We supply machine builders with handling equipment that they build into their own machines.
They ask for a six-axis collaborative robot arm that loads lathes and mills beside the operator, without a fence.

1. We need 1,000 arms a year.
2. Payload is 6 kg, with its centre of gravity 100 mm in front of the tool face. Reach is 914 mm, from the shoulder axis to the tool axis with the arm stretched out.
3. Every joint reaches at least 150°/s and turns a full turn to either side of its zero.
4. The tool returns to a taught point within ±0.05 mm.
5. It works two shifts a day.
6. It weighs at most 20 kg and mounts on a floor, a wall or a ceiling.
7. Our customers' frames have four M8 threads on a 134 mm circle and two 8 mm pins on the same circle, opposite each other and midway between threads. The foot stays within 170 mm diameter.
8. The tool face is ISO 9409-1-50-4-M6.
9. Our cabinet gives 48 V, a CAN bus and two stop lines through one plug. Ordinary draw is 250 W. Either stop line alone must stop the arm.
10. The tool gets 24 V at 0.7 A, two digital inputs and outputs, one analogue input and output, and RS-485, on a 12-pole M8 connector.
11. Protection is IP54, against coolant splash and chips.
12. Nothing may catch sleeves or work, and no turning joint may leave a gap that takes a fingertip.
13. The arm stops when it touches a person, to ISO/TS 15066.
14. Without power it holds its load, and each joint can be freed by hand.
15. An operator can lead the arm by hand, only while holding a button at the tool.
16. Failed electronics can be changed without parting the arm.

The maker has turning, milling, sheet metal and welding shops and its own assembly, and buys castings, forgings, extrusions, mouldings, coatings, circuit boards and drive components.

The designer's answer:

**What 6 kg at full stretch asks of each joint**

The payload weighs 59 N. In the worst pose it lies √(98² + 189²) = 213 mm from the first wrist axis, 611 mm from the elbow and 1,029 mm from the shoulder. Own weights are estimates.

| Joint | Payload | With own weight | Rated / peak |
|---|---|---|---|
| J2 shoulder | 61 N m | 114 | 140 / 204 |
| J3 elbow | 36 N m | 55 | 64 / 107 |
| J4 wrist | 12.5 N m | 14 | 14 / 36 |
| J5 wrist | 11 N m | under 12 | 14 / 36 |

J6 carries almost no weight torque, because the payload lies on its axis. On a wall, J1 sees about 116 N m, so it gets the shoulder's drive.

**Decisions**

1. **Links side by side.** Links of 418 and 398 mm and a wrist step of 98 mm add up to 914 mm. With both links in one plane, the elbow stops as soon as they touch. I set the forearm 116 mm beside the upper arm, which leaves at least 116 − 59 − 38.5 = 18.5 mm between their skins.

2. **Three sizes of one joint: two large, one medium, three small.** One size throughout would mean fewer kinds of part. But three large drive sets in the wrist add 3 × (1.96 − 0.53) = 4.3 kg at 816 mm or more. That is 35 N m, and takes J2 to 149 N m against 140. The medium drive's 64 N m can't hold the shoulder.

3. **Strain wave gears, 101:1.** A planetary gear with 3 arc minutes of backlash moves the tool face 0.8 mm at 948 mm from J2. The strain wave gear has no such play. The large motor gives 2.4 × 101 × 0.75 = 182 N m, so the gear's average limit of 140 N m sets the rating. At the rated joint speeds of 150, 190 and 260°/s the motors turn at 2,525, 3,198 and 4,377 rpm, under their 2,750, 3,500 and 5,000.

4. **One crossed roller bearing at each output.** It takes thrust and tilt in one ring, 20 mm wide on the large joint. Its outer ring, the flexspline's brim, the front plate and the motor housing are clamped by one circle of screws to a seat in the casting. Pilots with 0.01 to 0.02 mm of play centre the gear on its rotor.

5. **Harness through the middle.** An outside hose would catch sleeves. Each joint has a hollow rotor with a still thinner tube in it, which turns with the output. The bore is 12 mm in J1 to J3 and 8 mm in the wrists. The harness is 4.4 mm thick as far as J3 and 3.4 mm from there on. The cores are loose, without a jacket, and gripped before each plug, so they share the twist. Seven sections run from the base socket through the six drive boards to the tool board, and their plugs pass the tubes.

6. **Two encoders per joint.** One reads the rotor and one the output tube. The output encoder's 19 bits give steps of 2π/524,288 × 948 = 0.011 mm at the tool face from J2. Both readers sit on the drive board, one on each side.

7. **A brake that slips.** A spring pushes a plunger into a toothed star on the rotor when power goes. A rigid star would put the whole stop into the gear, so it slips between two linings: 2 × 0.4 × 145 N × 15.1 mm × 101 = 177 N m on the large joints. Linings 10 % off their nominal friction make that 159 to 195 N m, which still lies over the 116 N m of weight and under the gear's 204 N m peak. A spring of 155 N could reach 208 N m, so each must be measured and any over 151 N left out. The medium and small brakes slip at 92 and 33 N m. With 10 % more friction the small one reaches 36 N m, its gear's whole peak, so it needs a weaker spring. A knob on the plunger's tail frees the joint by hand.

8. **Cast housings.** A large housing milled from solid starts as a block of 131 × 118 × 124 mm, or 5.2 kg. Die casting fails on the inside, which is 109 mm wide behind a 100 mm mouth. Sand casting in A356-T6 round a core makes that room. The cap's seam slopes down at the back, so that the release knob stands clear once the cap is off.

9. **Waisted cast links.** A plain tube would need an adapter at one end at least to meet collars of 118 and 97 mm. The upper arm narrows to 80 mm with a 3.5 mm wall, 2.7 mm under the groove at its waist. J2's peak of 204 N m over 11,700 mm³ gives 17 MPa there, against roughly 60 MPa that the casting should endure. That leaves out the notch: the groove's corners are drawn sharp, so they need a radius, and the stress there has to be worked out.

10. **Radial screws under rubber bands.** An outside flange would stand proud and catch. Each limb instead has a spigot in an H7 collar, with twelve radial screws that draw the fit tight and a nearly flush band over their heads.

11. **Closed gaps.** The turning gaps are 7 mm, or 6 mm in the wrists. A rubber ring fills each one, with a greased lip on the housing. Foam lies under each cap, and O-rings close the gear's room.

12. **Stopping.** Either stop line takes the gate drive from all six motor bridges and opens the brake coils' return, whatever the software does. Contact is judged from motor current. Torque sensors would sense it more directly, but would add a part to each load path.

**Making 1,000 a year**

- Sand cast, aged and machined: housings, elbow, forearm and upper arm, in A356.
- Turned from bar: base, tool housing, tool flange and front plates in 6061-T6; output flanges and motor housings in 7075-T6; rotor shafts in 42CrMo4, ground.
- Turned from tube and hard chromed: cable tubes, stainless steel.
- Moulded: caps in PC-ABS, bands and lead sleeves in silicone, gap rings in NBR.
- Laser cut: brake stars, slip washers and cable brackets.
- Bought: gears, bearings, frameless motors, solenoids, encoders, seals and connectors.

**Assembly**

1. Build the rotor; put it into the motor housing with its stator, and close that with the front plate.
2. Slide the motor into the casting from the output side, then add flexspline, roller bearing and screws, wave generator, circular spline, output flange and cable tube.
3. From the cap's side add brake, solenoid, board, output encoder and cable bracket.
4. Join J2 and J3 to the upper arm, J1 to J2, and elbow and J4 to the forearm, threading the harness as each collar closes.
5. Fit socket, ring and bush to the base. Set the upper arm on it, then the forearm, J5 and J6.
6. Fit tool socket, button and tool flange; plug in the harness and close the caps.

For service, a cap comes off with three or four screws. The board then lifts out after the bracket, its standoffs and the output encoder ring, with the limbs still joined.

**Check against the brief**

| Need | Verdict |
|---|---|
| 1,000 a year | Not shown. The processes suit the number, but the shops' hours for 6,000 joints have to be worked out |
| 6 kg at 914 mm | Held at J2, J3 and J5. Not shown at J4, which has no margin: 14 against 14 N m on estimated weights, so it accelerates on peak torque. Its load must be summed from the drawn parts, and its gear enlarged if that is more |
| 150°/s | Met by motor speed; slowest joints 150. Beside people the contact limits hold them lower |
| Full turn each way | Missed at the elbow, where the wrist meets the shoulder at about 165°, and at the shoulder, where the upper arm meets a flat mounting face 96 mm from J2's axis. Each joint alone can make the turn, and the controller prevents collisions. Room for a hand stops the elbow sooner: the controller ends its travel at 150° to either side, where 398 × sin 30° − 59 − 38.5 = 101.5 mm are left between the wrist and the upper arm. J4 misses its full turn too, as it must stop before J6's housing folds beside the forearm. To the buyer: do these shorter turns still reach your customers' machines? |
| ±0.05 mm | To be tested |
| Two shifts | To be tested. At 2,000 rpm the gears are sold for 87 N m (J1, J2), 52 N m (J3) and 10 N m (J4, J5), so long work at full stretch shortens their life. It must be worked out from a loading cycle; a joint that falls short needs the next larger gear in a larger housing. That weighs on the joints before it, and J3 has only 64 − 55 = 9 N m to spare |
| 20 kg | Met as drawn, 17.5 kg; to be summed again with the longer elbow and any larger gears |
| Floor, wall, ceiling | Met on torque, 116 against 140 N m at J1 |
| Frame, foot | Met: four 9 mm holes and two 8 mm pin holes on 134 mm, foot 150 of 170 mm diameter |
| Tool face | Met: four M6 on 50 mm, spigot 63 h8, recess 31.5 H7, pin 6 H7 |
| 48 V, CAN, one plug | Met: two power, two CAN and two stop poles |
| 250 W | About 48 V × 5 A = 240 W; to be tested |
| Either stop line | Met by the circuit; to be proved on the arm |
| Tool supply and signals | Met by ten cores to a 12-pole M8 socket, 24 V limited at 0.9 A |
| IP54 | To be tested |
| Nothing to catch, no open gap | Met at the joints' own gaps. Missed between the links: folded, they lie about 30 mm apart near the elbow, where a hand can be caught. A hand needs 100 mm: the elbow must set the forearm 116 + 100 − 18.5 = 198 mm aside, for about 0.3 kg more. That moves the wrist 82 mm toward the middle of the base, so what it meets when folded has to be worked out anew. The controller keeps 100 mm between the wrist and the upper arm or shoulder. J6's housing also passes the forearm with only 98 − 38.5 − 38.5 = 21 mm left when J4 folds, so J4 must stop sooner, and the buyer be asked about that turn too |
| Contact stop | To be tested; current sensing is the coarser method. J2 alone can swing the payload at 2.62 × 1.03 = 2.7 m/s, so beside people the controller caps the speed at what the contact limits allow; loading takes longer |
| Holds without power | Met after a small drop: the stars' tooth spacing allows up to 30 mm at the payload |
| Freed by hand | Missed when someone is caught: the knob frees the joint, but the cap must come off first and the arm must be held up. Someone caught can't wait for that, so each cap needs a sealed lid over its knob, wide enough for two fingers and opened without a key. At the back the seams of the large, medium and small caps run only 13, 10 and 11 mm below the knobs' axes, so seams and lids have to be worked out together |
| Hand guiding | The button and its input are there; guiding by motor current is to be tested |
| Electronics | Met: drive boards come out under the caps, the tool board with its flange |

One more weak spot remains. The friction in the base collar is estimated at 159 N m and in J2's at 198, both below the 204 N m peak, so in a hard stop their screws and dowels may have to bear load. Their strength at 204 N m must be worked out before release.

The model that follows doesn't have the longer elbow, the lids over the knobs, the radius in the links' grooves or the small brake's weaker spring yet. All must be in place, and the gears' life worked out, before the arm is released.

design.py (build123d, millimetres) builds the pieces and their assembly, and ends with product, the parts list, where each made piece names the folder of its shop programs. Its other words: bodies: what moves as one, the first standing still; joins: how the copies of a body hold; joints: a tree, each at 0 in the pose drawn; stops: copies that meet at the end of a range; couples: gears, screws, belts and cables; cables: drawn only; order: each copy with the way it comes from, and how far; show: about six seconds of the product at work; stands: false if it is held, hung or bolted down; mounted: what a wall, door or bench holds; carries: the load of its use; yearly: how many are made in a year; spec: the ratings, loads, sizes and flows of such a product; drives: what moves each axis; tools: tool points with their payload; tolerances: datums, sizes and fits that matter, by piece. Part 1 of 3:

FILE: design.py
"""Six-axis collaborative arm: 6 kg payload, 914 mm reach, three sizes of one strain wave joint."""

import functools
import math
from collections import defaultdict
from types import SimpleNamespace

from build123d import *


# ---- Axes
MOUNT_Z = 28.2
SHOULDER_Z = 96
UPPER_ARM = 418
FOREARM = 398
WRIST_ASIDE = 122  # J5 beside J1
WRIST_PITCH = 98  # from one wrist housing to the next
TOOL_REACH = 89  # J5 to the tool face
UPPER_ARM_RISE, FOREARM_RISE, WRIST_RISE = 60, -60, -30
TRAVEL = 360  # each axis, to both sides of its zero
RATIO, EFFICIENCY = 101, 0.75  # flexspline held, circular spline driven
PAYLOAD, PAYLOAD_OUT = 6, 100  # kg, and its centre of gravity in front of the tool face

# ---- Fits, on the diameter
SLIP = 0.04  # pilots
GEAR_FIT, GROUND_FIT = 0.02, 0.01  # the turned and the ground pilots that centre a reducer on its rotor
TUBE_PLAY = 0.06  # of a cable tube in its bush and its seat, before plating
SPIGOT_PLAY, SPIGOT_BAND = 0.01, "h6"  # together a g6 in the H7 collars, which the radial screws can draw tight
MOTOR_PLAY = 0.1  # of a motor housing in its casting
FLATS_PLAY = 0.15  # of a rotor's two flats in its wave generator; retaining compound fills it, so that the drive has no lash
BOND = 0.05  # glued seats
BEARING_FIT = 0.01  # k5
LEAD_IN = 0.5

# ---- Screws, all set with thread lock: pitch and clearance hole; head diameter, head height and key
PITCH = {2.5: 0.45, 3: 0.5, 4: 0.7, 6: 1}
CLEAR = {2.5: 2.9, 3: 3.4, 4: 4.5, 8: 9}
HEADS = {
    "ISO4762": {2.5: (4.5, 2.5, 2), 3: (5.5, 3, 2.5), 4: (7, 4, 3)},
    "ISO10642": {3: (6.72, 1.86, 2), 4: (8.96, 2.48, 2.5)},
    "ISO7380": {3: (5.7, 1.65, 2)},
    "ISO4026": {3: (3, 0, 1.5)},
}
SUNK = 0.25  # countersunk heads below the band's seat
SHORT_THREAD, POST_THREAD = 6, 7  # depths of the blind M2.5 and M3 threads
REAM_STOCK, REAM_SPARE = 0.2, 1  # pin holes are drilled so much smaller and deeper

# ---- Dowels, ISO 2338: one clocks each side of a reducer, each spigot in its collar and the tool flange, and two locate each drive board
DOWEL_D, DOWEL_SEAT, DOWEL_SLIDE, DOWEL_CLEAR, DOWEL_L = 3, 2.98, 3.02, 3.1, 16
CASE_DOWEL_AT, CASE_DOWEL_IN, OUT_DOWEL_IN = 180, 5, 4
KEY_L, KEY_PROUD, KEY_BACK, KEY_HOLE, KEYWAY = 6, 2.5, 2.5, 4, (3.1, 4.3)
BOARD_PIN = SimpleNamespace(hole=3.05, depth=5, inward=4.7)
UPPER_ARM_KEYS, FOREARM_KEYS = (-90, -90), (-90, 90)  # degrees round the link, at its near and far end

# ---- Common to all joints
BAND_T, BAND_GRIP = 1.2, 0.3
LIP_T, GRIP_LIP, GRIP_UNDER = 1, 0.5, 0.02  # the lip by which a gap ring grips
WIPER_T, WIPER_H, WIPER_KNEE, WIPER_REACH, WIPER_FLAT, WIPER_BENT = 0.8, 3, 1.2, 2, 0.5, 0.3  # its wiper, which runs greased
GASKET_T, GASKET_GAP, GASKET_INSET, GASKET_W = 3, 2, 0.3, 2.9  # closed-cell EPDM foam, squeezed by a third
CAP_WASHER = (6, 0.5)  # it seals the hole of a cap's screw
CAP_WALL, CAP_BOSS_D, CAP_WELL_D, CAP_DRAFT = 2, 9.2, 6.2, 1.5
CAP_LEDGE, CAP_BULGE, CROWN_STEP = 0.6, 0.22, 0.6  # each band of the cap above the crease bulges by this share of its taper
CAP_LINE = (1, 0.4)  # width and depth of the line up the back of a cap
CAP_SOCKET = (6.5, 2)  # each boss of a cap sits over its standoff
LUG_W, LUG_H, LUG_SEAT_D, LUG_CUTTER, LUG_PLAY = 10, 9, 6.5, 16, 0.2  # cast in the housing, for the cap's standoffs
LUG_CUT = (LUG_SEAT_D - LUG_CUTTER) / 2  # the cutter comes from inside, and stops so far from the thread
PILOT = 2  # depth of the pilots in the stack
SKIRT_PLAY = 0.5  # round the reducer
SHELF_R = 3  # nose and fillets of the shelf that ties the reducer's seat into the walls of the branch
MOTOR_FLANGE = 3
FLEX_WALL = 0.5
BRIM_SPIGOT = 1.5  # of the front plate in the flexspline's brim, and of the brim in the roller bearing
SEAL_W, SEAL_DEPTH, PLATE_LIP, BACK_LIP = 7, 7.3, 1.2, 3
TUBE_SEAL_W, TUBE_SEAL_DEPTH = 3, 3.3  # between the rotor's nose and the cable tube
TUBE_HEAD, TUBE_FLAT, TUBE_ROOM = 1, 0.3, 1  # a cable tube's collar, the flat for its set screw, and its room in the rotor
CORD, CORD_GROOVE = 1, (1.3, 0.8)  # O-rings in the reducer's faces
AIR_GAP, MAGNET_OVER = 0.6, 2
WINDING_ROOM = 1.5
POSTS, POST_M, POST_AF, POST_STUD, MIDDLE_POST = 3, 3, 5.5, 6, 10  # steel standoffs
BOARD_T, BOARD_HOLE, CUTOUT_ROOM, CUTOUT_R = 1.6, 3.2, 1, 2
BRACKET_T, BRACKET_ARM, BRACKET_HUB = 1.5, 7, 16

# ---- Brake: a star that slips between two lined, keyed washers, and a plunger that runs in a reamed guide of the motor housing
STAR_T, STAR_PLAY, STAR_CORNER, STAR_ROOT = 1.5, 0.3, 0.3, 1
SLIP_WASHER_T, LINING_T, LINING_FRICTION = 0.8, 0.5, 0.4
SOLENOID_L, SOLENOID_W, SOLENOID_H, SOLENOID_AXIS = 10, 18, 13, 7.5  # its frame, and its axis above its base
COIL_D, YOKE_T, POLE_T, BRAKE_OHMS = 14.6, 1.5, 3, 64
SOLENOID_EAR, EAR_W, EAR_AT, SOLENOID_HOLES, SOLENOID_M = 3, 5, -1, 23.5, 2.5
SOLENOID_SUNK, POCKET_W, POCKET_R = 4, 30, 3.5  # its pocket in the back of the motor housing
PLUNGER_D, PLUNGER_PLAY, PLUNGER_CLEAR, GUIDE_L, STROKE = 6, 0.04, 0.4, 4, 2
NOSE_D, NOSE_L, TAIL_M, TAIL_THREAD, TAIL_COLLAR = 4, 2.1, 2.5, 3.5, (5, 0.5)
KNOB_D, KNOB_STEM, KNOB_T, KNOB_RIM, KNOB_THREAD = 12, 5, 1.4, 0.8, 4.5  # the hand release, on the plunger's tail
KNOB_AT = SOLENOID_L / 2 + STROKE + TAIL_COLLAR[1]

# ---- The phase lead goes plug first through a window in the motor housing, which a slit sleeve then closes
SLEEVE_L, SLEEVE_COLLAR, SLEEVE_BRIM, SLEEVE_GRIP, SLEEVE_PLAY, SLEEVE_SLIT = 6, 1, 0.8, 0.15, 0.2, 1.2

# ---- Encoders: nonius discs with 32 pairs of 1.28 mm poles; the reader lies midway between their two tracks
ENCODER_R, ENCODER_T, ENCODER_HUB, ENCODER_LIP = 15, 1.5, 4, 1
POLE_PAIRS, POLE_W, TRACKS_APART = 32, 1.28, 3.6
READER_R = POLE_PAIRS * POLE_W / math.pi - TRACKS_APART / 2
READER_SIDE, READER_H, READER_GAP = 5, 1, 0.5

# ---- Ribs on the back of a motor housing: three carry the board, one guides the plunger, and one takes the bridge's heat
RIB_W, GUIDE_W, RIB_ROOM = 7, 12, 0.5
FET_H, PAD_T, PAD_SQUEEZED, PIN_SLOT = 1, 1, 0.8, (5, 2)
BIG_FET = SimpleNamespace(part="CSD19532Q5B", milliohms=4.9, l=6, w=5, row=6.2, aside=5.7, grams=0.1)
LITTLE_FET = SimpleNamespace(part="CSD19537Q3", milliohms=14.5, l=3.3, w=3.3, row=5.5, aside=4.2, grams=0.04)

# ---- Round a drive board, in degrees from the branch
BRIDGE_AT, LEAD_AT, BRAKE_PLUG_AT, SET_SCREW_AT, SOLENOID_AT = 60, 96, 148, 170, 180
TUBE_PLUG_AT, BRANCH_PLUG_AT, READER_AT, RISER_AT = 204, -87, -30, -24
BOARD_TURN = BRIDGE_AT - 180  # on the board itself the bridge lies toward -x

# ---- Base
BASE_D, BASE_T = 150, 17
BASE_FLOOR, BASE_ROOM_R, BASE_LEDGE = 2.5, 38, 16
BASE_PCD, BASE_BOLT, NOTCH_W, NOTCH_DEPTH, NOTCH_FLARE = 134, 8, 15, 6, 4
PIN_D, PIN_DEPTH, PIN_AT = 8, 8, 45
INLET_AT, INLET_MOUTH = -45, (15, 1)
INLET_M, INLET_PITCH, INLET_THREAD, INLET_WELL, INLET_RING = 14, 1, 6.5, 8, 4.5  # a threaded ring clamps the socket's flange in its well
INLET_NOSE, INLET_FLANGE, INLET_L, INLET_PLAY = (10.5, 5), (12.8, 2.5), 9, 0.1  # a push-pull socket
INLET_KEY = SimpleNamespace(d=2, l=3, aside=5.1)  # it keeps the socket from turning
INLET_WAY, INLET_BUSH = 11, (11.4, 5)  # the harness goes in plug first, and a rubber bush grips it 15 behind the socket

# ---- Links: (radius, distance from the joint that carries it)
LINK_WALL = 3.5
LINK_LINE, CUFF_LINE = (1.5, 0.8), 3.5  # width and depth of the lines round the waist and near both ends
RIDGE_AT, RIDGE_H = 120, 0.8  # along the upper arm
LINK_CUFF, LINK_TAPER = 3, 24  # the thick end runs on, and then tapers into the wall
UPPER_ARM_ROWS = ([(59, 72), (55.5, 98), (51, 125), (46, 153), (42, 181), (40, 214)], [(40, 214), (42, 265), (44.5, 293), (47, 325), (48.5, 356)])
FOREARM_ROWS = ([(38.5, 68), (35.5, 119), (33, 160), (32, 207)], [(32, 207), (33, 252), (36, 305), (38.5, 350)])
ELBOW_FACE = FOREARM_ROWS[0][0][1]
ELBOW_WALL, ELBOW_SECTIONS, ELBOW_SWELL = 4, 9, 0.03

# ---- Tool end, ISO 9409-1-50-4-M6
TOOL_SPIGOT_D, TOOL_PROUD, TOOL_T = 63, 4, 14
TOOL_PCD, TOOL_M, TOOL_THREAD = 50, 6, 8
TOOL_RECESS_D, TOOL_RECESS, TOOL_PIN_D, TOOL_PIN = 31.5, 6, 6, 6.2
TOOL_SCREWS, TOOL_SCREW_R, TOOL_SCREW_M, TOOL_SCREW_L, TOOL_SCREW_WELL = 8, 28, 2.5, 16, (5, 3)
TOOL_ROOM_R, TOOL_EDGE = 25.3, 1.5
TOOL_NECK_R, TOOL_NECK_H, TOOL_CORD_R = 23, 2.6, 25  # behind the tool flange, for its O-ring
TOOL_FLAT, TOOL_FLAT_Z, PORT_Z, PORT_PITCH = 36, -56, -63.5, 0.75
SOCKET = SimpleNamespace(m=10, thread=12, depth=12, head=12, head_h=3, plug="Port")  # for an M8 plug, IEC 61076-2-104
BUTTON = SimpleNamespace(m=12, thread=12, depth=18, head=14, head_h=1.5, plug="Two-pole")  # for guiding by hand
BUTTON_D, BUTTON_H, BUTTON_BRIM, BUTTON_TRAVEL, BUTTON_TAB, TABS_APART = 8.5, 2.5, 0.5, 1.5, (0.5, 2.2, 5), 5
TOOL_DOWEL_R = 28.5
TOOL_BOARD_R, TOOL_POST_R, TOOL_POST_THREAD, SPACER_D, BOARD_SPACER, CLIP_SPACER = 24, 19.5, 10, 6, 3, 10
CLIP_T, CLIP_REACH = 0.6, 6  # the P-clip that holds the end of the harness's service loop
LOOP_R, PORT_TURN, BUTTON_LANE = TOOL_POST_R - CLIP_REACH, -9.5, -7.5  # the loops of the harness and of the two leads
TOOL_PLUGS = {"Wrist power": (10, -LOOP_R, 90), "Port": (9, 13.5, 180), "Two-pole": (5, 0, 0)}  # x, y and turn on the tool board

# ---- Keyed board connectors: the pitch of each pole, length, width, socket height, mated height. Held lengthwise, a bus plug passes its cable tubes
PLUGS = {
    "Power": SimpleNamespace(pitches=[3.5] * 2 + [2] * 4, l=17, w=5.2, h=5, mated=8, grams=1.1, name="keyed hybrid board connector, 2 power and 4 signal poles, 80 V, 20 A"),
    "Phase": SimpleNamespace(pitches=[3.5] * 3, l=12.5, w=6, h=6, mated=10, grams=1, name="keyed board connector 3.5 mm, 3 poles, 80 V, 20 A"),
    "Wrist power": SimpleNamespace(pitches=[2.5] * 2 + [1.5] * 4, l=13, w=4, h=4, mated=6, grams=0.5, name="keyed hybrid board connector, 2 power and 4 signal poles, 80 V, 8 A"),
    "Wrist phase": SimpleNamespace(pitches=[2.5] * 3, l=9.5, w=5, h=5, mated=8, grams=0.4, name="keyed board connector 2.5 mm, 3 poles, 80 V, 8 A"),
    "Two-pole": SimpleNamespace(pitches=[1.25] * 2, l=4.5, w=3, h=3.5, mated=5, grams=0.1, name="keyed side-entry board connector 1.25 mm, 2 poles, 125 V, 1 A"),
    "Port": SimpleNamespace(pitches=[1] * 10, l=12, w=3, h=3.5, mated=5, grams=0.2, name="keyed side-entry board connector 1 mm, 10 poles, 50 V, 1 A"),
}
PIN_HOLES = {3.5: 1.6, 2.5: 1.1, 2: 0.8, 1.5: 0.7}  # by pitch, for the sockets with through pins

# ---- Looms: loose, fine-stranded cores with thin ETFE walls and no jacket, so that they wind round each other as a joint turns
CAN_PAIR, STOP_PAIR = (1.4, "green plastic"), (1.4, "yellow plastic")  # twisted, each of two 0.08 mm2 cores
ARM_BUS = SimpleNamespace(d=4.4, bend=9, cores=[(2.1, "red plastic"), CAN_PAIR, (2.1, "black plastic"), STOP_PAIR])
WRIST_BUS = SimpleNamespace(d=3.4, bend=6, cores=[(1.3, "red plastic"), CAN_PAIR, (1.3, "black plastic"), STOP_PAIR])
ARM_PHASES = SimpleNamespace(d=4.6, bend=8.5, cores=[(2.1, "orange plastic")] * 3)
WRIST_PHASES = SimpleNamespace(d=3, bend=6, cores=[(1.3, "orange plastic")] * 3)
TWO_WIRES = SimpleNamespace(d=1.8, bend=3.5, cores=[(0.8, "red plastic"), (0.8, "black plastic")])
PORT_LEAD = SimpleNamespace(d=2.2, bend=6.7, cores=[(2.2, "grey plastic")])


class Size(SimpleNamespace):
    """One size of joint. Its z runs from the output to the cap and is 0 on the axis of the branch, which points along x."""

    def __init__(self, **sizes):
        super().__init__(**sizes)
        # The reducer is sold as gear_nm at 2000 rpm, and may carry "mean" all day; the joint's rating is that or the motor's, whichever is less.
        self.rated = min(self.mean, math.floor(self.motor_nm * RATIO * EFFICIENCY))
        self.band_w = self.branch - self.bend
        self.band_r = self.r - BAND_T
        self.spigot_l = self.band_w - LEAD_IN
        self.z_face = -self.end - self.gap  # the next limb's collar bears here
        self.z_out = -self.end - PILOT  # circular spline on the output flange
        self.z_web = self.z_out - self.web
        self.z_rollers = self.z_out + self.spline_w
        self.z_case = self.z_rollers + 1
        self.z_brim = self.z_case + self.rollers_w
        self.z_plate = self.z_brim + self.plate_t
        self.z_motor = self.z_plate + self.plate_t
        self.z_seat = self.z_motor + MOTOR_FLANGE
        self.z_nose = self.z_out + 1  # front end of the rotor shaft
        self.z_clip = self.z_nose + self.clip.edge
        self.z_cam = self.z_clip + self.clip.t + 0.1
        self.z_wave = self.z_plate + 1  # nested wave washers, stronger than the wave generator's thrust
        self.z_front = self.z_wave + self.wave.high + (self.wave.count - 1) * self.wave.t  # front bearing
        self.z_seal = self.z_wave - PLATE_LIP
        self.z_stack = self.z_wave + self.ball_w + WINDING_ROOM + self.winding
        self.z_magnets = self.z_stack + self.stack + MAGNET_OVER
        self.z_wall = self.z_stack + self.stack + self.winding + WINDING_ROOM
        self.z_back = self.z_wall + self.back_t
        self.z_lip = self.z_back - BACK_LIP
        self.z_rear = self.z_lip - self.ball_w  # rear bearing; it locates the rotor, and so keeps the encoder's gap
        self.z_pocket = self.z_back - SOLENOID_SUNK
        self.z_star = self.z_pocket + SOLENOID_AXIS - STAR_T / 2
        self.z_slip = self.z_star - LINING_T - SLIP_WASHER_T
        self.z_disc = self.z_star + STAR_T + LINING_T + SLIP_WASHER_T
        self.z_lock = self.z_disc + self.disc.high + self.clip.t  # back of the brake's circlip
        self.z_board = self.z_back + self.rib_h
        self.z_sink = self.z_board - FET_H - PAD_SQUEEZED
        self.z_tail = self.z_board - READER_H - READER_GAP - ENCODER_T
        self.z_parts = self.z_board + BOARD_T
        self.z_ring = self.z_parts + READER_H + READER_GAP
        self.z_tube = self.z_ring + ENCODER_T + ENCODER_HUB
        self.z_bracket = self.z_parts + MIDDLE_POST
        self.rib_in, self.rib_out = self.star_r + RIB_ROOM, self.pilot_r - 1
        self.solenoid_r = self.rib_in + GUIDE_L + SOLENOID_L / 2
        # The star slips at 177, 92 and 33 N m at the joint: over what gravity asks (114, 55, 14), and under the reducer's peak.
        self.lining = (self.shaft_r + 0.25, self.disc.od / 2)


ARM_GROMMET = SimpleNamespace(name="Arm grommet", hole=7, free=4, loom=ARM_BUS, od=11, lip=1.5, grams=0.4)
WRIST_GROMMET = SimpleNamespace(name="Wrist grommet", hole=5, free=3, loom=WRIST_BUS, od=8, lip=1.5, grams=0.2)
SHAFT_25 = dict(  # what sits on the rotor shaft of the large and medium joints
    kit="Arm", shaft_r=12.5, shoulder_r=14.2, flats=23, cam_flats=23, bush_r=9.5, bush_l=15, tube_r=7.5, tube_wall=1.5, tube_seal_r=10.5,
    ball="6805", ball_r=18.5, ball_w=7, ball_split=14.5, lip_r=16.5, seal_r=20, back_t=11,
    wave=SimpleNamespace(od=36.6, bore=31, t=0.4, high=1.8, newtons=60, count=3),
    clip=SimpleNamespace(t=1.2, lug=4.4, back=3, hole=2, wide=4, groove=23.9, gap=4.2, edge=1.7),
    star_r=21, star_teeth=4, tooth_w=4, rib_h=13, disc=SimpleNamespace(od=35, bore=25.4, high=0.7),
    phases=ARM_PHASES, window=SimpleNamespace(l=17, w=8, aside=1), bus_plug="Power", motor_plug="Phase", bus_amps=16, amps_on=4, riser_grommet=ARM_GROMMET, cooled=True)
SHAFT_17 = dict(  # the same for the small joints, whose bridge loses only 0.4 W
    kit="Wrist", shaft_r=8.5, shoulder_r=9.8, flats=15, cam_flats=16, bush_r=6.5, bush_l=10, tube_r=5, tube_wall=1, tube_seal_r=7,
    ball="6803", ball_r=13, ball_w=5, ball_split=10.05, lip_r=11, seal_r=15, back_t=9,
    wave=SimpleNamespace(od=25.6, bore=21.4, t=0.3, high=1.4, newtons=40, count=2),
    clip=SimpleNamespace(t=1, lug=3.8, back=2.3, hole=1.7, wide=3.4, groove=16.2, gap=3.3, edge=1.2),
    star_r=15, star_teeth=3, tooth_w=3, rib_h=12, disc=SimpleNamespace(od=23, bore=17.3, high=0.45),
    phases=WRIST_PHASES, window=SimpleNamespace(l=13, w=7, aside=3), bus_plug="Wrist power", motor_plug="Wrist phase", bus_amps=6, amps_on=1.5, riser_grommet=WRIST_GROMMET, cooled=False)

# The rings of a cap, from its seam over a crease and a ledge to its top, are (radius, height on the axis, slant); the seam leaves out its radius, which is r.
# Its screws are given by their angle from the branch, each with the length of its standoff.
LARGE = Size(
    name="Large", r=59, end=61, gap=7, bend=61, branch=72,
    seam=(41.5, 22), crease=(58.5, 49.5, 17), ledge=(55.5, 62.5, 8), top=(46, 73.5, 6), crown=(40, 7), cap_pcr=51, cap_screws={45: 10, 135: 25, 225: 25, 315: 10},
    wall=4.5, collar_r=50, spigot_bore_r=42.5, radial=(12, 4, 14), web=8, pilot_r=47, seat_h=12, shelf=48,  # screws: count, M, length
    case_r=55, case_pcr=51, case=(12, 4, 40), spline_r=42.5, out_pcr=38.5, out=(12, 4, 25),
    gear=25, teeth_r=31.75, spline_w=10, rollers_r=45, rollers_w=20, plate_t=3, brim_r=40, cam_w=7,
    stator_r=42.5, stack=23, winding=5.5, rim=2.2, gap_r=31.5, drum_r=25.5, drum_holes=(8, 19.5, 8), lead_r=36, knob_l=17,
    board_r=47.5, post_r=42, plug_r=33, riser_r=47.5, bridge_r=34, fet=BIG_FET, link_capacitors=10, grommet=ARM_GROMMET,
    disc_t=0.5, disc_free=1.22, disc_newtons=145, gear_nm=87, mean=140, peak=204, motor_nm=2.4, wound="delta, 18 A, 2750 rpm", motor_amps=14,
    grams=dict(outer=430, inner=420, spline=180, flex=140, cam=140, stack=291, windings=170, magnets=191), **SHAFT_25)
MEDIUM = Size(
    name="Medium", r=48.5, end=52, gap=7, bend=51, branch=62,
    seam=(34, 23), crease=(48, 41.5, 18), ledge=(45, 53, 9), top=(37, 63, 6), crown=(32, 6), cap_pcr=42, cap_screws={45: 8, 135: 20, 225: 20, 315: 8},
    wall=4, collar_r=42, spigot_bore_r=35, radial=(12, 4, 12), web=8, pilot_r=38.8, seat_h=10, shelf=39,
    case_r=45, case_pcr=42, case=(12, 3, 35), spline_r=35, out_pcr=31, out=(12, 3, 20),
    gear=20, teeth_r=25.4, spline_w=8, rollers_r=36.5, rollers_w=17, plate_t=3, brim_r=32, cam_w=6,
    stator_r=35, stack=13, winding=5, rim=2, gap_r=25.5, drum_r=20, drum_holes=None, lead_r=29, knob_l=7,
    board_r=39.5, post_r=33.5, plug_r=30, riser_r=37.5, bridge_r=29.5, fet=LITTLE_FET, link_capacitors=6, grommet=WRIST_GROMMET,
    disc_t=0.4, disc_free=1.08, disc_newtons=75, gear_nm=52, mean=64, peak=107, motor_nm=0.95, wound="star, 9.1 A, 3500 rpm", motor_amps=8,
    grams=dict(outer=270, inner=250, spline=110, flex=100, cam=80, stack=116, windings=116, magnets=87), **SHAFT_25)
SMALL = Size(
    name="Small", r=38.5, end=44, gap=6, bend=40, branch=48,
    seam=(23.5, 27), crease=(38, 32.5, 18), ledge=(35, 42, 10), top=(28, 49.5, 7), crown=(23.5, 3), cap_pcr=32, cap_screws={0: 8, 120: 20, 240: 20},
    wall=4, collar_r=33, spigot_bore_r=27, radial=(12, 3, 10), web=6, pilot_r=29, seat_h=9, shelf=29,
    case_r=35, case_pcr=32, case=(8, 3, 30), spline_r=25, out_pcr=22, out=(8, 3, 16),
    gear=14, teeth_r=17.8, spline_w=6, rollers_r=26.5, rollers_w=14, plate_t=2.5, brim_r=23, cam_w=5,
    stator_r=25, stack=8, winding=4, rim=1.6, gap_r=17.5, drum_r=13, drum_holes=None, lead_r=20, knob_l=3.5,
    board_r=31.5, post_r=23, plug_r=23, riser_r=28.5, bridge_r=23, fet=LITTLE_FET, link_capacitors=2, grommet=WRIST_GROMMET,
    disc_t=0.25, disc_free=0.75, disc_newtons=40, gear_nm=10, mean=14, peak=36, motor_nm=0.25, wound="star, 3.4 A, 5000 rpm", motor_amps=2.5,
    grams=dict(outer=165, inner=115, spline=40, flex=55, cam=35, stack=40, windings=44, magnets=33), **SHAFT_17)
SIZES = (LARGE, MEDIUM, SMALL)

UPPER_ARM_Y = LARGE.branch - LARGE.z_face
FOREARM_Y = WRIST_ASIDE - WRIST_PITCH
ELBOW_TOP = UPPER_ARM_Y + MEDIUM.z_face - FOREARM_Y
BASE_H = SHOULDER_Z + LARGE.z_face
TOOL_FRONT, TOOL_SEAT = TOOL_PROUD - TOOL_REACH, TOOL_T - TOOL_REACH

UP = (Align.CENTER, Align.CENTER, Align.MIN)
DOWN = (Align.CENTER, Align.CENTER, Align.MAX)


# ---- Sketches, patterns and hole forms


def chamfered(corners):
    """The points of an outline whose corners are (radius, z) or (radius, z, chamfer)."""
    points = []
    for k, (r, z, *cut) in enumerate(corners):
        for other in (corners[k - 1], corners[(k + 1) % len(corners)]) if cut else ():
            share = cut[0] / math.dist((r, z), other[:2])
            points.append((r + (other[0] - r) * share, z + (other[1] - z) * share))
        if not cut:
            points.append((r, z))
    return points


def half_section(corners):
    """The sketch of a round piece."""
    with BuildSketch(Plane.XZ) as section:
        with BuildLine():
            Polyline(chamfered(corners), close=True)
        make_face()
    return section.sketch


def ring_section(inner, outer, low, high, *cut):
    return half_section([(inner, low, *cut), (outer, low, *cut), (outer, high, *cut), (inner, high, *cut)])


def polar(radius, angle, z=0):
    return Vector(radius * math.cos(math.radians(angle)), radius * math.sin(math.radians(angle)), z)


def circle_of(radius, count, z, facing=1, start=None):
    """Places on a bolt circle, their z out of the face; the first stands half a step from x unless start is given."""
    first = 180 / count if start is None else start
    return [Plane(polar(radius, first + 360 * k / count, z), x_dir=(1, 0, 0), z_dir=(0, 0, facing)).location for k in range(count)]


def outward(radius, angle, z):
    """A place on a round face, its z pointing away from the axis."""
    return Plane(polar(radius, angle, z), x_dir=(0, 0, 1), z_dir=polar(1, angle)).location


def radial_places(j, collar, radius):
    """The radial screws of a collar, whose frame lies on its end face with z pointing out."""
    return [collar * outward(radius, (k + 0.5) * 360 / j.radial[0], -j.band_w / 2) for k in range(j.radial[0])]


def slanted(z, slant):
    """A plane across the joint's axis that rises toward the branch."""
    return Plane(Location((0, 0, z), (0, -slant, 0)))


def drilled_depth(m, depth):
    return depth + 3 * PITCH[m]


@functools.cache
def tapped_hole(m, depth):
    """A blind thread with the core hole that runs on under it."""
    core = (m - PITCH[m]) / 2
    with BuildPart(mode=Mode.PRIVATE) as hole:
        revolve(half_section([(0, 0), (m / 2, 0), (m / 2, -depth), (core, -depth), (core, -drilled_depth(m, depth)), (0, -drilled_depth(m, depth) - core * math.tan(math.radians(20)))]), Axis.Z)
    return hole.part


@functools.cache
def countersunk_hole(m, depth):
    """For an ISO 10642 head that lies SUNK under the face."""
    head, shank = HEADS["ISO10642"][m][0] / 2 + SUNK, CLEAR[m] / 2
    with BuildPart(mode=Mode.PRIVATE) as hole:
        revolve(half_section([(0, 0.2), (head + 0.2, 0.2), (shank, shank - head), (shank, -depth), (0, -depth)]), Axis.Z)
    return hole.part


def pin_hole(d, depth):
    """Reamed H7, in a flat-bottomed pilot hole."""
    pilot = (d - REAM_STOCK) / 2
    with BuildPart(mode=Mode.PRIVATE) as hole:
        revolve(half_section([(0, 0), (d / 2, 0), (d / 2, -depth), (pilot, -depth), (pilot, -depth - REAM_SPARE), (0, -depth - REAM_SPARE)]), Axis.Z)
    return hole.part


def collar_holes(j, collar):
    """The holes of the radial screws, and the keyway for the spigot's dowel."""
    with BuildPart(mode=Mode.PRIVATE) as keyway:
        with Locations((j.collar_r - 1, 0, 0)):
            Box(j.r - j.collar_r + 1, *KEYWAY, align=(Align.MIN, Align.CENTER, Align.MAX))
    return [collar * keyway.part, *(place * countersunk_hole(j.radial[1], j.band_r - j.collar_r + 1) for place in radial_places(j, collar, j.band_r))]


def key_place(j, collar):
    return collar * outward(j.collar_r, 0, -KEY_BACK)


@functools.cache
def short_dowel_hole(d):
    with BuildPart(mode=Mode.PRIVATE) as hole:
        revolve(half_section([(0, 0), (d / 2, 0), (d / 2, -KEY_HOLE), (0, -KEY_HOLE - 0.3 * DOWEL_D)]), Axis.Z)
    return hole.part


def key_hole(j, collar):
    return key_place(j, collar) * short_dowel_hole(DOWEL_SEAT)


def case_dowel(j, z):
    return Pos(polar(j.case_pcr, CASE_DOWEL_AT, z))


def out_dowel(j, z):
    return Pos(j.out_pcr, 0, z)


def spigot_wall(j):
    return j.collar_r - j.spigot_bore_r + 0.5


def branch_collar(j):
    return Plane.YZ.offset(j.branch).location


BASE_COLLAR = Pos(0, 0, BASE_H)
ELBOW_COLLARS = ((MEDIUM, Pos(0, 0, ELBOW_TOP)), (SMALL, Plane.YZ.offset(ELBOW_FACE).location))
INLET = outward(BASE_D / 2 - INLET_WELL, INLET_AT, BASE_T / 2)
PLUNGER_AXIS = Plane((0, 0, SOLENOID_AXIS), z_dir=(1, 0, 0)).location  # in the solenoid
PORTS = [outward(TOOL_FLAT, angle, PORT_Z) for angle in (0, 180)]
TOOL_DOWEL = Pos(0, TOOL_DOWEL_R, TOOL_SEAT) * Rot(180, 0, 0)  # in the tool housing
TOOL_DOWEL_HOLE = Pos(0, -TOOL_DOWEL_R, -TOOL_T) * Rot(180, 0, 0)  # in the tool flange


def link_collars(rows, keys):
    """Where the collars of a link's two neighbours lie on it."""
    return Pos(0, 0, rows[0][0][1]) * Rot(0, 0, keys[0]), Pos(0, 0, rows[1][-1][1]) * Rot(180, 0, 0) * Rot(0, 0, keys[1])


def solenoid_place(j):
    return Rot(0, 0, SOLENOID_AT) * Pos(j.solenoid_r, 0, j.z_pocket)


def solenoid_holes(j):
    return [solenoid_place(j) * Pos(EAR_AT, side * SOLENOID_HOLES / 2, 0) for side in (1, -1)]


def guide_place(j):
    """The outer mouth of the plunger's guide."""
    return outward(j.rib_in + GUIDE_L, SOLENOID_AT, j.z_pocket + SOLENOID_AXIS)


def window_place(j):
    """The middle of the phase lead's window. It lies along y, between two ribs, with the lead a little aside."""
    turn = LEAD_AT - math.degrees(math.asin(j.window.aside / j.lead_r))
    return Pos(polar(j.lead_r, LEAD_AT, j.z_back)) * Rot(0, 0, turn) * Pos(0, -j.window.aside)


def post_places(j, z):
    return circle_of(j.post_r, POSTS, z, start=0)


def board_pins(j, z):
    return circle_of(j.post_r - BOARD_PIN.inward, POSTS, z, start=0)[:2]


def pad_w(j):
    return 2 * j.fet.row + j.fet.w


def ribs(j):
    """Angle and width of each rib of a motor housing, in order."""
    return sorted([*((360 * k / POSTS, RIB_W) for k in range(POSTS)), (SOLENOID_AT, GUIDE_W), *([(BRIDGE_AT, math.ceil(pad_w(j)))] if j.cooled else [])])


def bridge_place(j, z):
    return Rot(0, 0, BRIDGE_AT) * Pos(j.bridge_r, 0, z)


def lug_seats(j):
    """The milled seats of the cap's standoffs, each just under the seam; their x points away from the axis."""
    z, slant = j.seam[0], math.radians(j.seam[1])
    heights = {angle: z - GASKET_GAP / math.cos(slant) + (polar(j.cap_pcr, angle).X - LUG_SEAT_D / 2 - 0.5) * math.tan(slant) for angle in j.cap_screws}
    return [Rot(0, 0, angle) * Pos(j.cap_pcr, 0, round(height, 1)) for angle, height in heights.items()]


def cap_seats(j):
    """Where the cap bears on its standoffs."""
    return [seat * Pos(0, 0, length) for seat, length in zip(lug_seats(j), j.cap_screws.values())]


# ---- Castings


@functools.cache
def swept_tee(radius, bend, height):
    """A barrel along z whose front half sweeps into a branch of the same diameter, with a flat cheek between the two bends."""
    with BuildPart(mode=Mode.PRIVATE) as tee:
        with BuildSketch(Plane.XY.offset(-bend)):
            Circle(radius)
            Rectangle(2 * radius, 2 * radius, align=(Align.MIN, Align.CENTER), mode=Mode.SUBTRACT)
        extrude(amount=2 * bend)
        with BuildSketch(Plane.XZ):
            with BuildLine():
                Line((0, -bend), (0, bend))
                CenterArc((bend, bend), bend, 180, 90)
                CenterArc((bend, -bend), bend, 90, 90)
            make_face()
        extrude(amount=radius, both=True)
        for side in (1, -1):
            with BuildSketch(Plane.XY.offset(side * bend)):
                Circle(radius)
                Rectangle(2 * radius, 2 * radius, align=(Align.MAX, Align.CENTER), mode=Mode.SUBTRACT)
            revolve(axis=Axis((bend, 0, side * bend), (0, -side, 0)), revolution_arc=90)
        with Locations((0, 0, bend)):
            Cylinder(radius, height - bend, align=UP)
    return tee.part


def housing_lugs(j, stock):
    with BuildPart(mode=Mode.PRIVATE) as lugs:
        with Locations([seat * Pos(-LUG_W, 0, -LUG_H) for seat in lug_seats(j)]):
            Box(j.r - j.cap_pcr + j.wall + LUG_W, LUG_W, 3 * LUG_H, align=(Align.MIN, Align.CENTER, Align.MIN))
        Cylinder(j.pilot_r + LUG_PLAY - stock, 4 * j.r, mode=Mode.SUBTRACT)
        split(bisect_by=slanted(*j.seam), keep=Keep.BOTTOM)
    return lugs.solids()


def housing_room(j, stock=0):
    """The cored room of a housing, round the reducer's seat with its shelf and the lugs, and behind the collar; stock stays on what is machined."""
    inner, top = j.r - j.wall, j.z_seat + j.seat_h
    with BuildPart(mode=Mode.PRIVATE) as room:
        add(swept_tee(inner, j.bend, 2 * j.bend))
        with BuildSketch(Plane.XZ), Locations((j.shelf, j.z_seat)):
            RectangleRounded(3 * j.r, j.seat_h, SHELF_R, align=(Align.MAX, Align.MIN))
        extrude(amount=j.r, both=True, mode=Mode.SUBTRACT)
        fillet(room.edges(Select.NEW).filter_by(Axis.Y, reverse=True), SHELF_R)
        with Locations((0, 0, j.z_seat)):
            Cylinder(j.pilot_r + 1, j.seat_h, align=UP)
        lip = [(j.collar_r - stock, j.bend + 1), (j.collar_r - stock, j.bend - j.wall / 2), (j.r, j.bend - j.wall), (j.r, j.bend + 1)]
        revolve(Plane.YZ.location * half_section(lip), Axis.X, mode=Mode.SUBTRACT)
        seat = [(j.pilot_r - stock, j.z_seat - stock), (j.case_r + 0.2, j.z_seat - stock), (j.case_r + 0.2, top), (j.pilot_r - stock, top)]
        revolve(half_section(seat), Axis.Z, mode=Mode.SUBTRACT)
        add(housing_lugs(j, stock), mode=Mode.SUBTRACT)
    return room.part


def collar_section(j):
    """A collar's wall, from the band's shoulder to the end face."""
    return half_section([(j.collar_r - 2, -j.band_w), (j.band_r, -j.band_w), (j.band_r, 0), (j.collar_r - 2, 0)])


def collar_bore(j, depth):
    return half_section([(0, 0), (j.collar_r + LEAD_IN, 0), (j.collar_r, -LEAD_IN), (j.collar_r, -depth), (0, -depth)])


def make_housing(j):
    skirt, collar = j.case_r + SKIRT_PLAY, branch_collar(j)
    with BuildPart() as housing:
        add(swept_tee(j.r, j.bend, 1.5 * j.bend))
        if j.end > j.bend:
            with Locations((0, 0, -j.bend)):
                Cylinder(j.r, j.end - j.bend, align=DOWN)
        split(bisect_by=slanted(*j.seam).offset(-GASKET_GAP), keep=Keep.BOTTOM)
        add(housing_room(j), mode=Mode.SUBTRACT)
        revolve(collar * collar_section(j), Axis.X)
        revolve(collar * collar_bore(j, j.band_w + j.wall), Axis.X, mode=Mode.SUBTRACT)
        bores = [(0, -j.end), (skirt + LEAD_IN, -j.end), (skirt, LEAD_IN - j.end), (skirt, j.z_seat), (j.pilot_r + LEAD_IN, j.z_seat), (j.pilot_r - 1, j.z_seat + LEAD_IN + 1), (0, j.z_seat + LEAD_IN + 1)]
        revolve(half_section(bores), Axis.Z, mode=Mode.SUBTRACT)
        with Locations(circle_of(j.case_pcr, j.case[0], j.z_seat, -1)):
            Cylinder(j.case[1] / 2, j.seat_h + SHELF_R / 3, align=DOWN, mode=Mode.SUBTRACT)
        with Locations(case_dowel(j, j.z_seat)):
            Cylinder(DOWEL_SEAT / 2, j.seat_h + SHELF_R / 3, align=UP, mode=Mode.SUBTRACT)
        with Locations(lug_seats(j)):
            Cylinder(POST_M / 2, LUG_H, align=DOWN, mode=Mode.SUBTRACT)
            with Locations((LUG_CUT, 0, 0)):
                Cylinder(LUG_CUTTER / 2, LUG_H, align=UP, mode=Mode.SUBTRACT)
        add(collar_holes(j, collar), mode=Mode.SUBTRACT)
    return housing.part


def elbow_bend(insets):
    """The bend from the elbow joint's diameter down to the forearm's: round sections between throat and back, each made smaller by its inset."""
    along, high = ELBOW_FACE - SMALL.band_w, ELBOW_TOP - MEDIUM.band_w
    with BuildPart(mode=Mode.PRIVATE) as bend:
        for k, inset in enumerate(insets):
            turn = math.radians(90 * k / (len(insets) - 1))
            c, s, swell = math.cos(turn), math.sin(turn), 1 + ELBOW_SWELL * math.sin(2 * turn) ** 2
            throat = Vector(along - (along - MEDIUM.r) * c, 0, high - (high - SMALL.r) * s)
            back = Vector(along - (along + MEDIUM.r) * c * swell, 0, high - (high + SMALL.r) * s * swell)
            across = throat - back
            with BuildSketch(Plane((throat + back) / 2, x_dir=across, z_dir=across.cross(Vector(0, 1, 0)))):
                Circle(across.length / 2 - inset)
        loft()
    return bend.part


def elbow_skin():
    return elbow_bend([0] * ELBOW_SECTIONS)


def elbow_room():
    """The wall thickens toward both collars, and ends 1.5 inside their bores."""
    ends = [j.r - j.collar_r + 1.5 for j, _ in ELBOW_COLLARS]
    steps = [(end + 2 * ELBOW_WALL) / 3 for end in ends]
    return elbow_bend([ends[0], steps[0], *[ELBOW_WALL] * (ELBOW_SECTIONS - 4), steps[1], ends[1]])


def make_elbow():
    with BuildPart() as elbow:
        add(elbow_skin())
        add(elbow_room(), mode=Mode.SUBTRACT)
        for j, collar in ELBOW_COLLARS:
            revolve(collar * collar_section(j), collar.z_axis)
            revolve(collar * collar_bore(j, j.band_w), collar.z_axis, mode=Mode.SUBTRACT)
            add(collar_holes(j, collar), mode=Mode.SUBTRACT)
    return elbow.part


def link_spigots(rows, near, far):
    """The corners of a link's two ends, each from the skin round the spigot into the bore."""
    ends = []
    for j, face, side in ((near, rows[0][0][1], -1), (far, rows[1][-1][1], 1)):
        spigot, tip = j.collar_r - SPIGOT_PLAY / 2, face + side * j.spigot_l
        ends.append([(j.r, face), (spigot, face), (spigot, tip - side * LEAD_IN), (spigot - LEAD_IN, tip), (j.spigot_bore_r, tip), (j.spigot_bore_r, face - side * LINK_CUFF)])
    return ends


def link_inside(rows):
    """The cored wall between the two thick ends."""
    skin = [*rows[0], *rows[1][1:]]
    ends = []
    for (r0, z0), (r1, z1) in (skin[:2], skin[:-3:-1]):
        share = LINK_TAPER / abs(z1 - z0)
        ends.append((r0 + (r1 - r0) * share, z0 + (z1 - z0) * share))
    middle = [(r, z) for r, z in skin if ends[0][1] + 10 < z < ends[1][1] - 10]
    return [(r - LINK_WALL, z) for r, z in (ends[0], *middle, ends[1])]


def link_skin(rows):
    with BuildPart(mode=Mode.PRIVATE) as skin:
        with BuildSketch(Plane.XZ):
            with BuildLine():
                for half in rows:
                    Spline(half)
                Polyline(rows[0][0], (0, rows[0][0][1]), (0, rows[1][-1][1]), rows[1][-1])
            make_face()
        revolve(axis=Axis.Z)
    return skin.part


def link_room(rows, near, far):
    (low, high), inside = link_spigots(rows, near, far), link_inside(rows)
    with BuildPart(mode=Mode.PRIVATE) as room:
        with BuildSketch(Plane.XZ):
            with BuildLine():
                Spline(inside)
                Polyline(inside[0], low[-1], low[-2], (0, low[-2][1]), (0, high[-2][1]), high[-2], high[-1], inside[-1])
            make_face()
        revolve(axis=Axis.Z)
    return room.part


def link_lines(rows):
    """Radius and place of the lines round a link: near end, waist, far end."""
    cuffs = []
    for (r0, z0), (r1, z1) in (rows[0][:2], rows[1][:-3:-1]):
        share = CUFF_LINE / abs(z1 - z0)
        cuffs.append((round(r0 + (r1 - r0) * share, 1), z0 + (z1 - z0) * share))
    return cuffs[0], rows[1][0], cuffs[1]


def link_ridge(rows):
    """A low, sharp ridge that follows the skin from end to end."""
    with BuildPart(mode=Mode.PRIVATE) as ridge:
        for half in rows:
            for r, z in half:
                with BuildSketch(Plane(polar(r, RIDGE_AT, z), x_dir=polar(1, RIDGE_AT))):
                    Polygon((RIDGE_H, 0), (-RIDGE_H, 2 * RIDGE_H), (-RIDGE_H, -2 * RIDGE_H), align=None)
            loft()
    return ridge.part


def waisted_link(rows, near, far, keys, ridged=False):
    wide, deep = LINK_LINE
    with BuildPart() as link:
        add(link_skin(rows))
        if ridged:
            add(link_ridge(rows))
        for spigot in link_spigots(rows, near, far):
            revolve(half_section(spigot[1:]), Axis.Z)
        add(link_room(rows, near, far), mode=Mode.SUBTRACT)
        for r, z in link_lines(rows):
            revolve(ring_section(r - deep, r + 2, z - wide / 2, z + wide / 2), Axis.Z, mode=Mode.SUBTRACT)
        for j, collar in zip((near, far), link_collars(rows, keys)):
            add(key_hole(j, collar), mode=Mode.SUBTRACT)
            with Locations(radial_places(j, collar, j.collar_r)):
                Cylinder(j.radial[1] / 2, spigot_wall(j), align=DOWN, mode=Mode.SUBTRACT)
    return link.part


def make_upper_arm():
    return waisted_link(UPPER_ARM_ROWS, LARGE, MEDIUM, UPPER_ARM_KEYS, ridged=True)


def make_forearm():
    return waisted_link(FOREARM_ROWS, SMALL, SMALL, FOREARM_KEYS)


# ---- Mouldings and gaskets


def bulged(low, high):
    """Two rings of a cap, and one between them."""
    r, z, slant = ((a + b) / 2 for a, b in zip(low, high))
    return low, (r + CAP_BULGE * (low[0] - high[0]), z, slant), high


def cap_dome(j, wall=0):
    """The cap's skin in three bands from the slanted seam to the crown, or with wall the room under it."""
    def inset(ring, inward, down):
        return ring[0] - inward, ring[1] - down, ring[2]

    seam, crease, top = inset((j.r, *j.seam), wall, 0), inset(j.crease, wall, wall / 4), inset(j.top, wall / 2, wall)
    under, over = [inset(j.ledge, wall, wall / 2)] * 2 if wall else (j.ledge, inset(j.ledge, CAP_LEDGE, 0))
    (edge, high), lid = j.crown, slanted(*top[1:]).location
    with BuildPart(mode=Mode.PRIVATE) as dome:
        for band in ((seam, crease), bulged(crease, under), bulged(over, top)):
            for radius, z, slant in band:
                with BuildSketch(slanted(z, slant)):
                    Ellipse(radius / math.cos(math.radians(slant)), radius, rotation=180)
            loft()
        with BuildSketch(Plane(lid * Plane.XZ.location)):
            with BuildLine():
                Polyline((0, high), (0, 0), (edge, 0), (edge - CROWN_STEP, CROWN_STEP))
                TangentArc((0, high), (edge - CROWN_STEP, CROWN_STEP), tangent=(1, 0))
            make_face()
        revolve(axis=lid.z_axis)
    return dome.part


def cap_line(j):
    """A fine groove up the back, from the crease over the ledge to the top."""
    wide, deep = CAP_LINE
    bands = bulged(j.crease, j.ledge), bulged((j.ledge[0] - CAP_LEDGE, *j.ledge[1:]), j.top)
    low, high = ([(deep - r, z - r * math.tan(math.radians(slant))) for r, z, slant in band] for band in bands)
    with BuildPart(mode=Mode.PRIVATE) as line:
        with BuildSketch(Plane.XZ):
            with BuildLine():
                Spline(low)
                Line(low[-1], high[0])
                Spline(high)
                Polyline(high[-1], (high[-1][0], j.top[1]), (-j.r - 1, j.top[1]), (-j.r - 1, low[0][1] + 1), low[0])
            make_face()
        extrude(amount=wide / 2, both=True)
    return line.part


def cap_cones(j, corners):
    """One round form at each of the cap's screws; from its last corner it runs up with draft."""
    (r, z), high = corners[-1], j.r / 2
    with BuildPart(mode=Mode.PRIVATE) as cone:
        revolve(half_section([*corners, (r + high * math.tan(math.radians(CAP_DRAFT)), z + high), (0, z + high)]), Axis.Z)
    return [seat * cone.part for seat in cap_seats(j)]


def cap_wells(j):
    return cap_cones(j, [(0, 0), (CLEAR[POST_M] / 2, 0), (CLEAR[POST_M] / 2 + 0.05, CAP_WALL), (CAP_WELL_D / 2, CAP_WALL)])


def cap_room(j):
    socket, deep = CAP_SOCKET[0] / 2, CAP_SOCKET[1]
    with BuildPart(mode=Mode.PRIVATE) as room:
        add(cap_dome(j, CAP_WALL))
        add(cap_cones(j, [(0, 0), (socket, 0), (socket, 0.3 - deep), (socket + 0.3, -deep), (CAP_BOSS_D / 2, -deep)]), mode=Mode.SUBTRACT)
    return room.part


def make_cap(j):
    with BuildPart() as cap:
        add(cap_dome(j))
        add(cap_room(j), mode=Mode.SUBTRACT)
        add(cap_wells(j), mode=Mode.SUBTRACT)
        add(cap_line(j), mode=Mode.SUBTRACT)
    return cap.part


def gasket_ellipses(j):
    """Half axes of the gasket's outer and inner edge."""
    return [(r / math.cos(math.radians(j.seam[1])), r) for r in (j.r - GASKET_INSET, j.r - GASKET_INSET - GASKET_W)]


def make_cap_gasket(j):
    outer, inner = gasket_ellipses(j)
    with BuildPart() as gasket:
        with BuildSketch():
            Ellipse(*outer)
            Ellipse(*inner, mode=Mode.SUBTRACT)
        extrude(amount=GASKET_T)
    return gasket.part


def gap_ring_outline(j):
    """One lip grips the output flange and one wipes the housing's end face; both are drawn unbent, into what they press on. The wiper ends in a flat, whose outer edge seals."""
    grip, bore, root, tip = round(j.case_r * (1 - GRIP_UNDER), 1), j.case_r + GRIP_LIP, j.gap - WIPER_H, j.gap + WIPER_BENT
    knee, edge = j.gap - WIPER_KNEE, j.r - WIPER_REACH
    wiper = [(j.r, knee), (edge, tip), (edge - WIPER_FLAT, tip), (edge - WIPER_FLAT, tip - 0.8 * WIPER_T), (j.r - WIPER_T, knee - WIPER_T / 2), (j.r - WIPER_T, root)]
    return [(grip, 0), (j.r, 0), *wiper, (bore, root), (bore, LIP_T), (grip, LIP_T)]


def make_gap_ring(j):
    with BuildPart() as ring:
        revolve(half_section(gap_ring_outline(j)), Axis.Z)
    return ring.part


def screw_band_outline(j):
    """Drawn unstretched, a little into its seat."""
    return [(j.band_r - BAND_GRIP, 0), (j.r, 0), (j.r, j.band_w, 0.3), (j.band_r - BAND_GRIP, j.band_w)]


def make_screw_band(j):
    with BuildPart() as band:
        revolve(half_section(screw_band_outline(j)), Axis.Z)
    return band.part

def lead_sleeve_body(j):
    """Its collar lies on z = 0, and its shank is drawn unsqueezed."""
    with BuildPart(mode=Mode.PRIVATE) as body:
        for over, height in ((SLEEVE_BRIM, SLEEVE_COLLAR), (SLEEVE_GRIP, -SLEEVE_L)):
            with BuildSketch():
                SlotOverall(j.window.l + 2 * over, j.window.w + 2 * over, rotation=90)
            extrude(amount=height)
    return body.part


def make_lead_sleeve(j):
    """The three cores go in sideways, through its slit."""
    with BuildPart() as sleeve:
        add(lead_sleeve_body(j))
        with BuildSketch(), Locations((0, j.window.aside)):
            Circle((j.phases.d + SLEEVE_PLAY) / 2)
            Rectangle(j.window.w, SLEEVE_SLIT, align=(Align.MIN, Align.CENTER))
        extrude(amount=SLEEVE_L, both=True, mode=Mode.SUBTRACT)
    return sleeve.part


# ---- Turned pieces


def base_outline():
    j = LARGE
    return [(0, 0), (BASE_D / 2, 0, LEAD_IN), (BASE_D / 2, BASE_T, 1), (j.band_r, BASE_T), (j.band_r, BASE_H), (j.collar_r, BASE_H, LEAD_IN),
            (j.collar_r, BASE_LEDGE), (BASE_ROOM_R, BASE_LEDGE, LEAD_IN), (BASE_ROOM_R, BASE_FLOOR), (0, BASE_FLOOR)]


def make_base():
    with BuildPart() as base:
        revolve(half_section(base_outline()), Axis.Z)
        with BuildSketch(Plane.XY.offset(BASE_T)):
            with PolarLocations(BASE_PCD / 2 + NOTCH_W / 2, 4):
                SlotCenterToCenter(NOTCH_W, NOTCH_W)
            with PolarLocations(BASE_D / 2, 4):
                mouth = NOTCH_W / 2 + NOTCH_FLARE
                Polygon((0, -mouth), (0, mouth), (-mouth, 0), align=None)
        extrude(amount=-NOTCH_DEPTH, mode=Mode.SUBTRACT)
        with PolarLocations(BASE_PCD / 2, 4):
            Cylinder(CLEAR[BASE_BOLT] / 2, BASE_T, align=UP, mode=Mode.SUBTRACT)
        with Locations(circle_of(BASE_PCD / 2, 2, 0, -1, PIN_AT)):
            add(pin_hole(PIN_D, PIN_DEPTH), mode=Mode.SUBTRACT)
        with Locations(INLET * Pos(0, 0, INLET_WELL)):
            for bore, depth in (INLET_MOUTH, (INLET_M, INLET_THREAD), (INLET_M - INLET_PITCH, INLET_WELL), (INLET_WAY, BASE_D / 2 - BASE_ROOM_R + 1)):
                Cylinder(bore / 2, depth, align=DOWN, mode=Mode.SUBTRACT)
        with Locations(INLET * Pos(0, INLET_KEY.aside)):
            Cylinder((INLET_KEY.d + INLET_PLAY) / 2, INLET_KEY.l + LEAD_IN, align=DOWN, mode=Mode.SUBTRACT)
        add(collar_holes(LARGE, BASE_COLLAR), mode=Mode.SUBTRACT)
    return base.part


def output_face(j):
    """The reducer's side of an output flange: seat of the cable tube, pilot of the circular spline, seat of the gap ring."""
    return [(j.tube_r, j.z_web, 0.3), (j.tube_r, j.z_out, 0.3), (j.spline_r, j.z_out), (j.spline_r, -j.end, LEAD_IN), (j.case_r, -j.end, LEAD_IN), (j.case_r, j.z_face)]


def output_flange_outline(j):
    spigot, tip = j.collar_r - SPIGOT_PLAY / 2, j.z_face - j.spigot_l
    return [*output_face(j), (spigot, j.z_face), (spigot, tip, LEAD_IN), (j.spigot_bore_r, tip, LEAD_IN), (j.spigot_bore_r, j.z_web)]


def make_output_flange(j):
    with BuildPart() as flange:
        revolve(half_section(output_flange_outline(j)), Axis.Z)
        with Locations(circle_of(j.out_pcr, j.out[0], j.z_out)):
            Cylinder(CLEAR[j.out[1]] / 2, j.web, align=DOWN, mode=Mode.SUBTRACT)
        with Locations(out_dowel(j, j.z_out)):
            Cylinder(DOWEL_SEAT / 2, j.web, align=DOWN, mode=Mode.SUBTRACT)
        add(key_hole(j, Pos(0, 0, j.z_face)), mode=Mode.SUBTRACT)
        with Locations(radial_places(j, Pos(0, 0, j.z_face), j.collar_r)):
            Cylinder(j.radial[1] / 2, spigot_wall(j), align=DOWN, mode=Mode.SUBTRACT)
    return flange.part


def tool_housing_outline():
    j, seat = SMALL, TOOL_SPIGOT_D / 2 + SLIP / 2
    return [*output_face(j), (j.r, j.z_face, 0.3), (j.r, TOOL_FRONT, TOOL_EDGE), (seat, TOOL_FRONT, LEAD_IN), (seat, TOOL_SEAT), (TOOL_ROOM_R, TOOL_SEAT, 0.3), (TOOL_ROOM_R, j.z_web)]


def make_tool_housing():
    j = SMALL
    with BuildPart() as housing:
        revolve(half_section(tool_housing_outline()), Axis.Z)
        with Locations(circle_of(j.out_pcr, j.out[0], j.z_out)):
            Cylinder(CLEAR[j.out[1]] / 2, j.web, align=DOWN, mode=Mode.SUBTRACT)
        with Locations(out_dowel(j, j.z_out)):
            Cylinder(DOWEL_SEAT / 2, j.web, align=DOWN, mode=Mode.SUBTRACT)
        with Locations(circle_of(TOOL_SCREW_R, TOOL_SCREWS, TOOL_SEAT, -1)):
            add(tapped_hole(TOOL_SCREW_M, SHORT_THREAD), mode=Mode.SUBTRACT)
        add(TOOL_DOWEL * short_dowel_hole(DOWEL_SEAT), mode=Mode.SUBTRACT)
        with Locations((0, 0, TOOL_FLAT_Z)), PolarLocations(TOOL_FLAT, 2):
            Box(j.r, j.r, j.r, align=(Align.MIN, Align.CENTER, Align.MAX), mode=Mode.SUBTRACT)
        for place, fitting in zip(PORTS, (SOCKET, BUTTON)):
            with Locations(place):
                Cylinder(fitting.m / 2, TOOL_FLAT - TOOL_ROOM_R + 1, align=DOWN, mode=Mode.SUBTRACT)
    return housing.part


def tool_flange_outline():
    rim, recess = TOOL_SPIGOT_D / 2, TOOL_RECESS_D / 2
    neck, back = TOOL_ROOM_R - 0.05, -TOOL_T - TOOL_NECK_H
    return [(0, -TOOL_T), (TOOL_NECK_R, -TOOL_T), (TOOL_NECK_R, back, 0.3), (neck, back, 0.3), (neck, -TOOL_T),
            (rim, -TOOL_T, LEAD_IN), (rim, 0, LEAD_IN), (recess, 0, LEAD_IN), (recess, -TOOL_RECESS), (0, -TOOL_RECESS)]


def make_tool_flange():
    with BuildPart() as flange:
        revolve(half_section(tool_flange_outline()), Axis.Z)
        revolve(ring_section(TOOL_CORD_R - CORD / 2, TOOL_ROOM_R, -TOOL_T - CORD_GROOVE[0], -TOOL_T), Axis.Z, mode=Mode.SUBTRACT)
        with Locations(circle_of(TOOL_PCD / 2, 4, 0)):
            add(tapped_hole(TOOL_M, TOOL_THREAD), mode=Mode.SUBTRACT)
        with Locations((TOOL_PCD / 2, 0, 0)):
            add(pin_hole(TOOL_PIN_D, TOOL_PIN), mode=Mode.SUBTRACT)
        with Locations(circle_of(TOOL_SCREW_R, TOOL_SCREWS, 0)):
            CounterBoreHole(CLEAR[TOOL_SCREW_M] / 2, TOOL_SCREW_WELL[0] / 2, TOOL_SCREW_WELL[1])
        with Locations(circle_of(TOOL_POST_R, 2, -TOOL_T, -1)):
            add(tapped_hole(POST_M, TOOL_POST_THREAD), mode=Mode.SUBTRACT)
        add(TOOL_DOWEL_HOLE * short_dowel_hole(DOWEL_SLIDE), mode=Mode.SUBTRACT)
    return flange.part


def cable_tube_outline(j):
    """It goes in last, through the screwed-down output flange, and its glue sets while the rotor's bush holds it true."""
    bore, journal, head, end = j.tube_r - j.tube_wall, j.tube_r - TUBE_PLAY / 2, j.tube_r + TUBE_HEAD, j.z_web - TUBE_HEAD
    return [(bore, end, LEAD_IN), (head, end, 0.3), (head, j.z_web), (journal, j.z_web), (journal, j.z_tube - 1), (journal - 0.3, j.z_tube), (bore, j.z_tube, 0.2)]


def tube_flat(j):
    return j.tube_r - TUBE_FLAT


def make_cable_tube(j):
    with BuildPart() as tube:
        revolve(half_section(cable_tube_outline(j)), Axis.Z)
        with Locations((tube_flat(j), 0, j.z_tube)):
            Box(j.tube_r, 2 * j.tube_r, ENCODER_HUB, align=(Align.MIN, Align.CENTER, Align.MAX), mode=Mode.SUBTRACT)
    return tube.part


def front_plate_outline(j):
    nose, hub = j.z_seal - SEAL_DEPTH, j.z_front + j.ball_w
    front, back = j.brim_r - GEAR_FIT / 2, j.stator_r + (BOND - GEAR_FIT) / 2
    return [
        (j.seal_r, nose, LEAD_IN), (j.seal_r + 1.8, nose, 0.3), (j.seal_r + 1.8, j.z_plate - BRIM_SPIGOT), (front, j.z_plate - BRIM_SPIGOT, 0.3), (front, j.z_plate),
        (j.case_r, j.z_plate, 0.3), (j.case_r, j.z_motor, 0.3), (back, j.z_motor), (back, j.z_motor + PILOT, LEAD_IN),
        (j.ball_r + 4, j.z_motor + PILOT), (j.ball_r + 4, hub, 0.3), (j.ball_r, hub, LEAD_IN), (j.ball_r, j.z_wave),
        (j.lip_r, j.z_wave), (j.lip_r, j.z_seal), (j.seal_r, j.z_seal)]


def make_front_plate(j):
    with BuildPart() as plate:
        revolve(half_section(front_plate_outline(j)), Axis.Z)
        with Locations(circle_of(j.case_pcr, j.case[0], j.z_motor)):
            Hole(CLEAR[j.case[1]] / 2)
        with Locations(case_dowel(j, j.z_motor)):
            Hole(DOWEL_CLEAR / 2)
    return plate.part
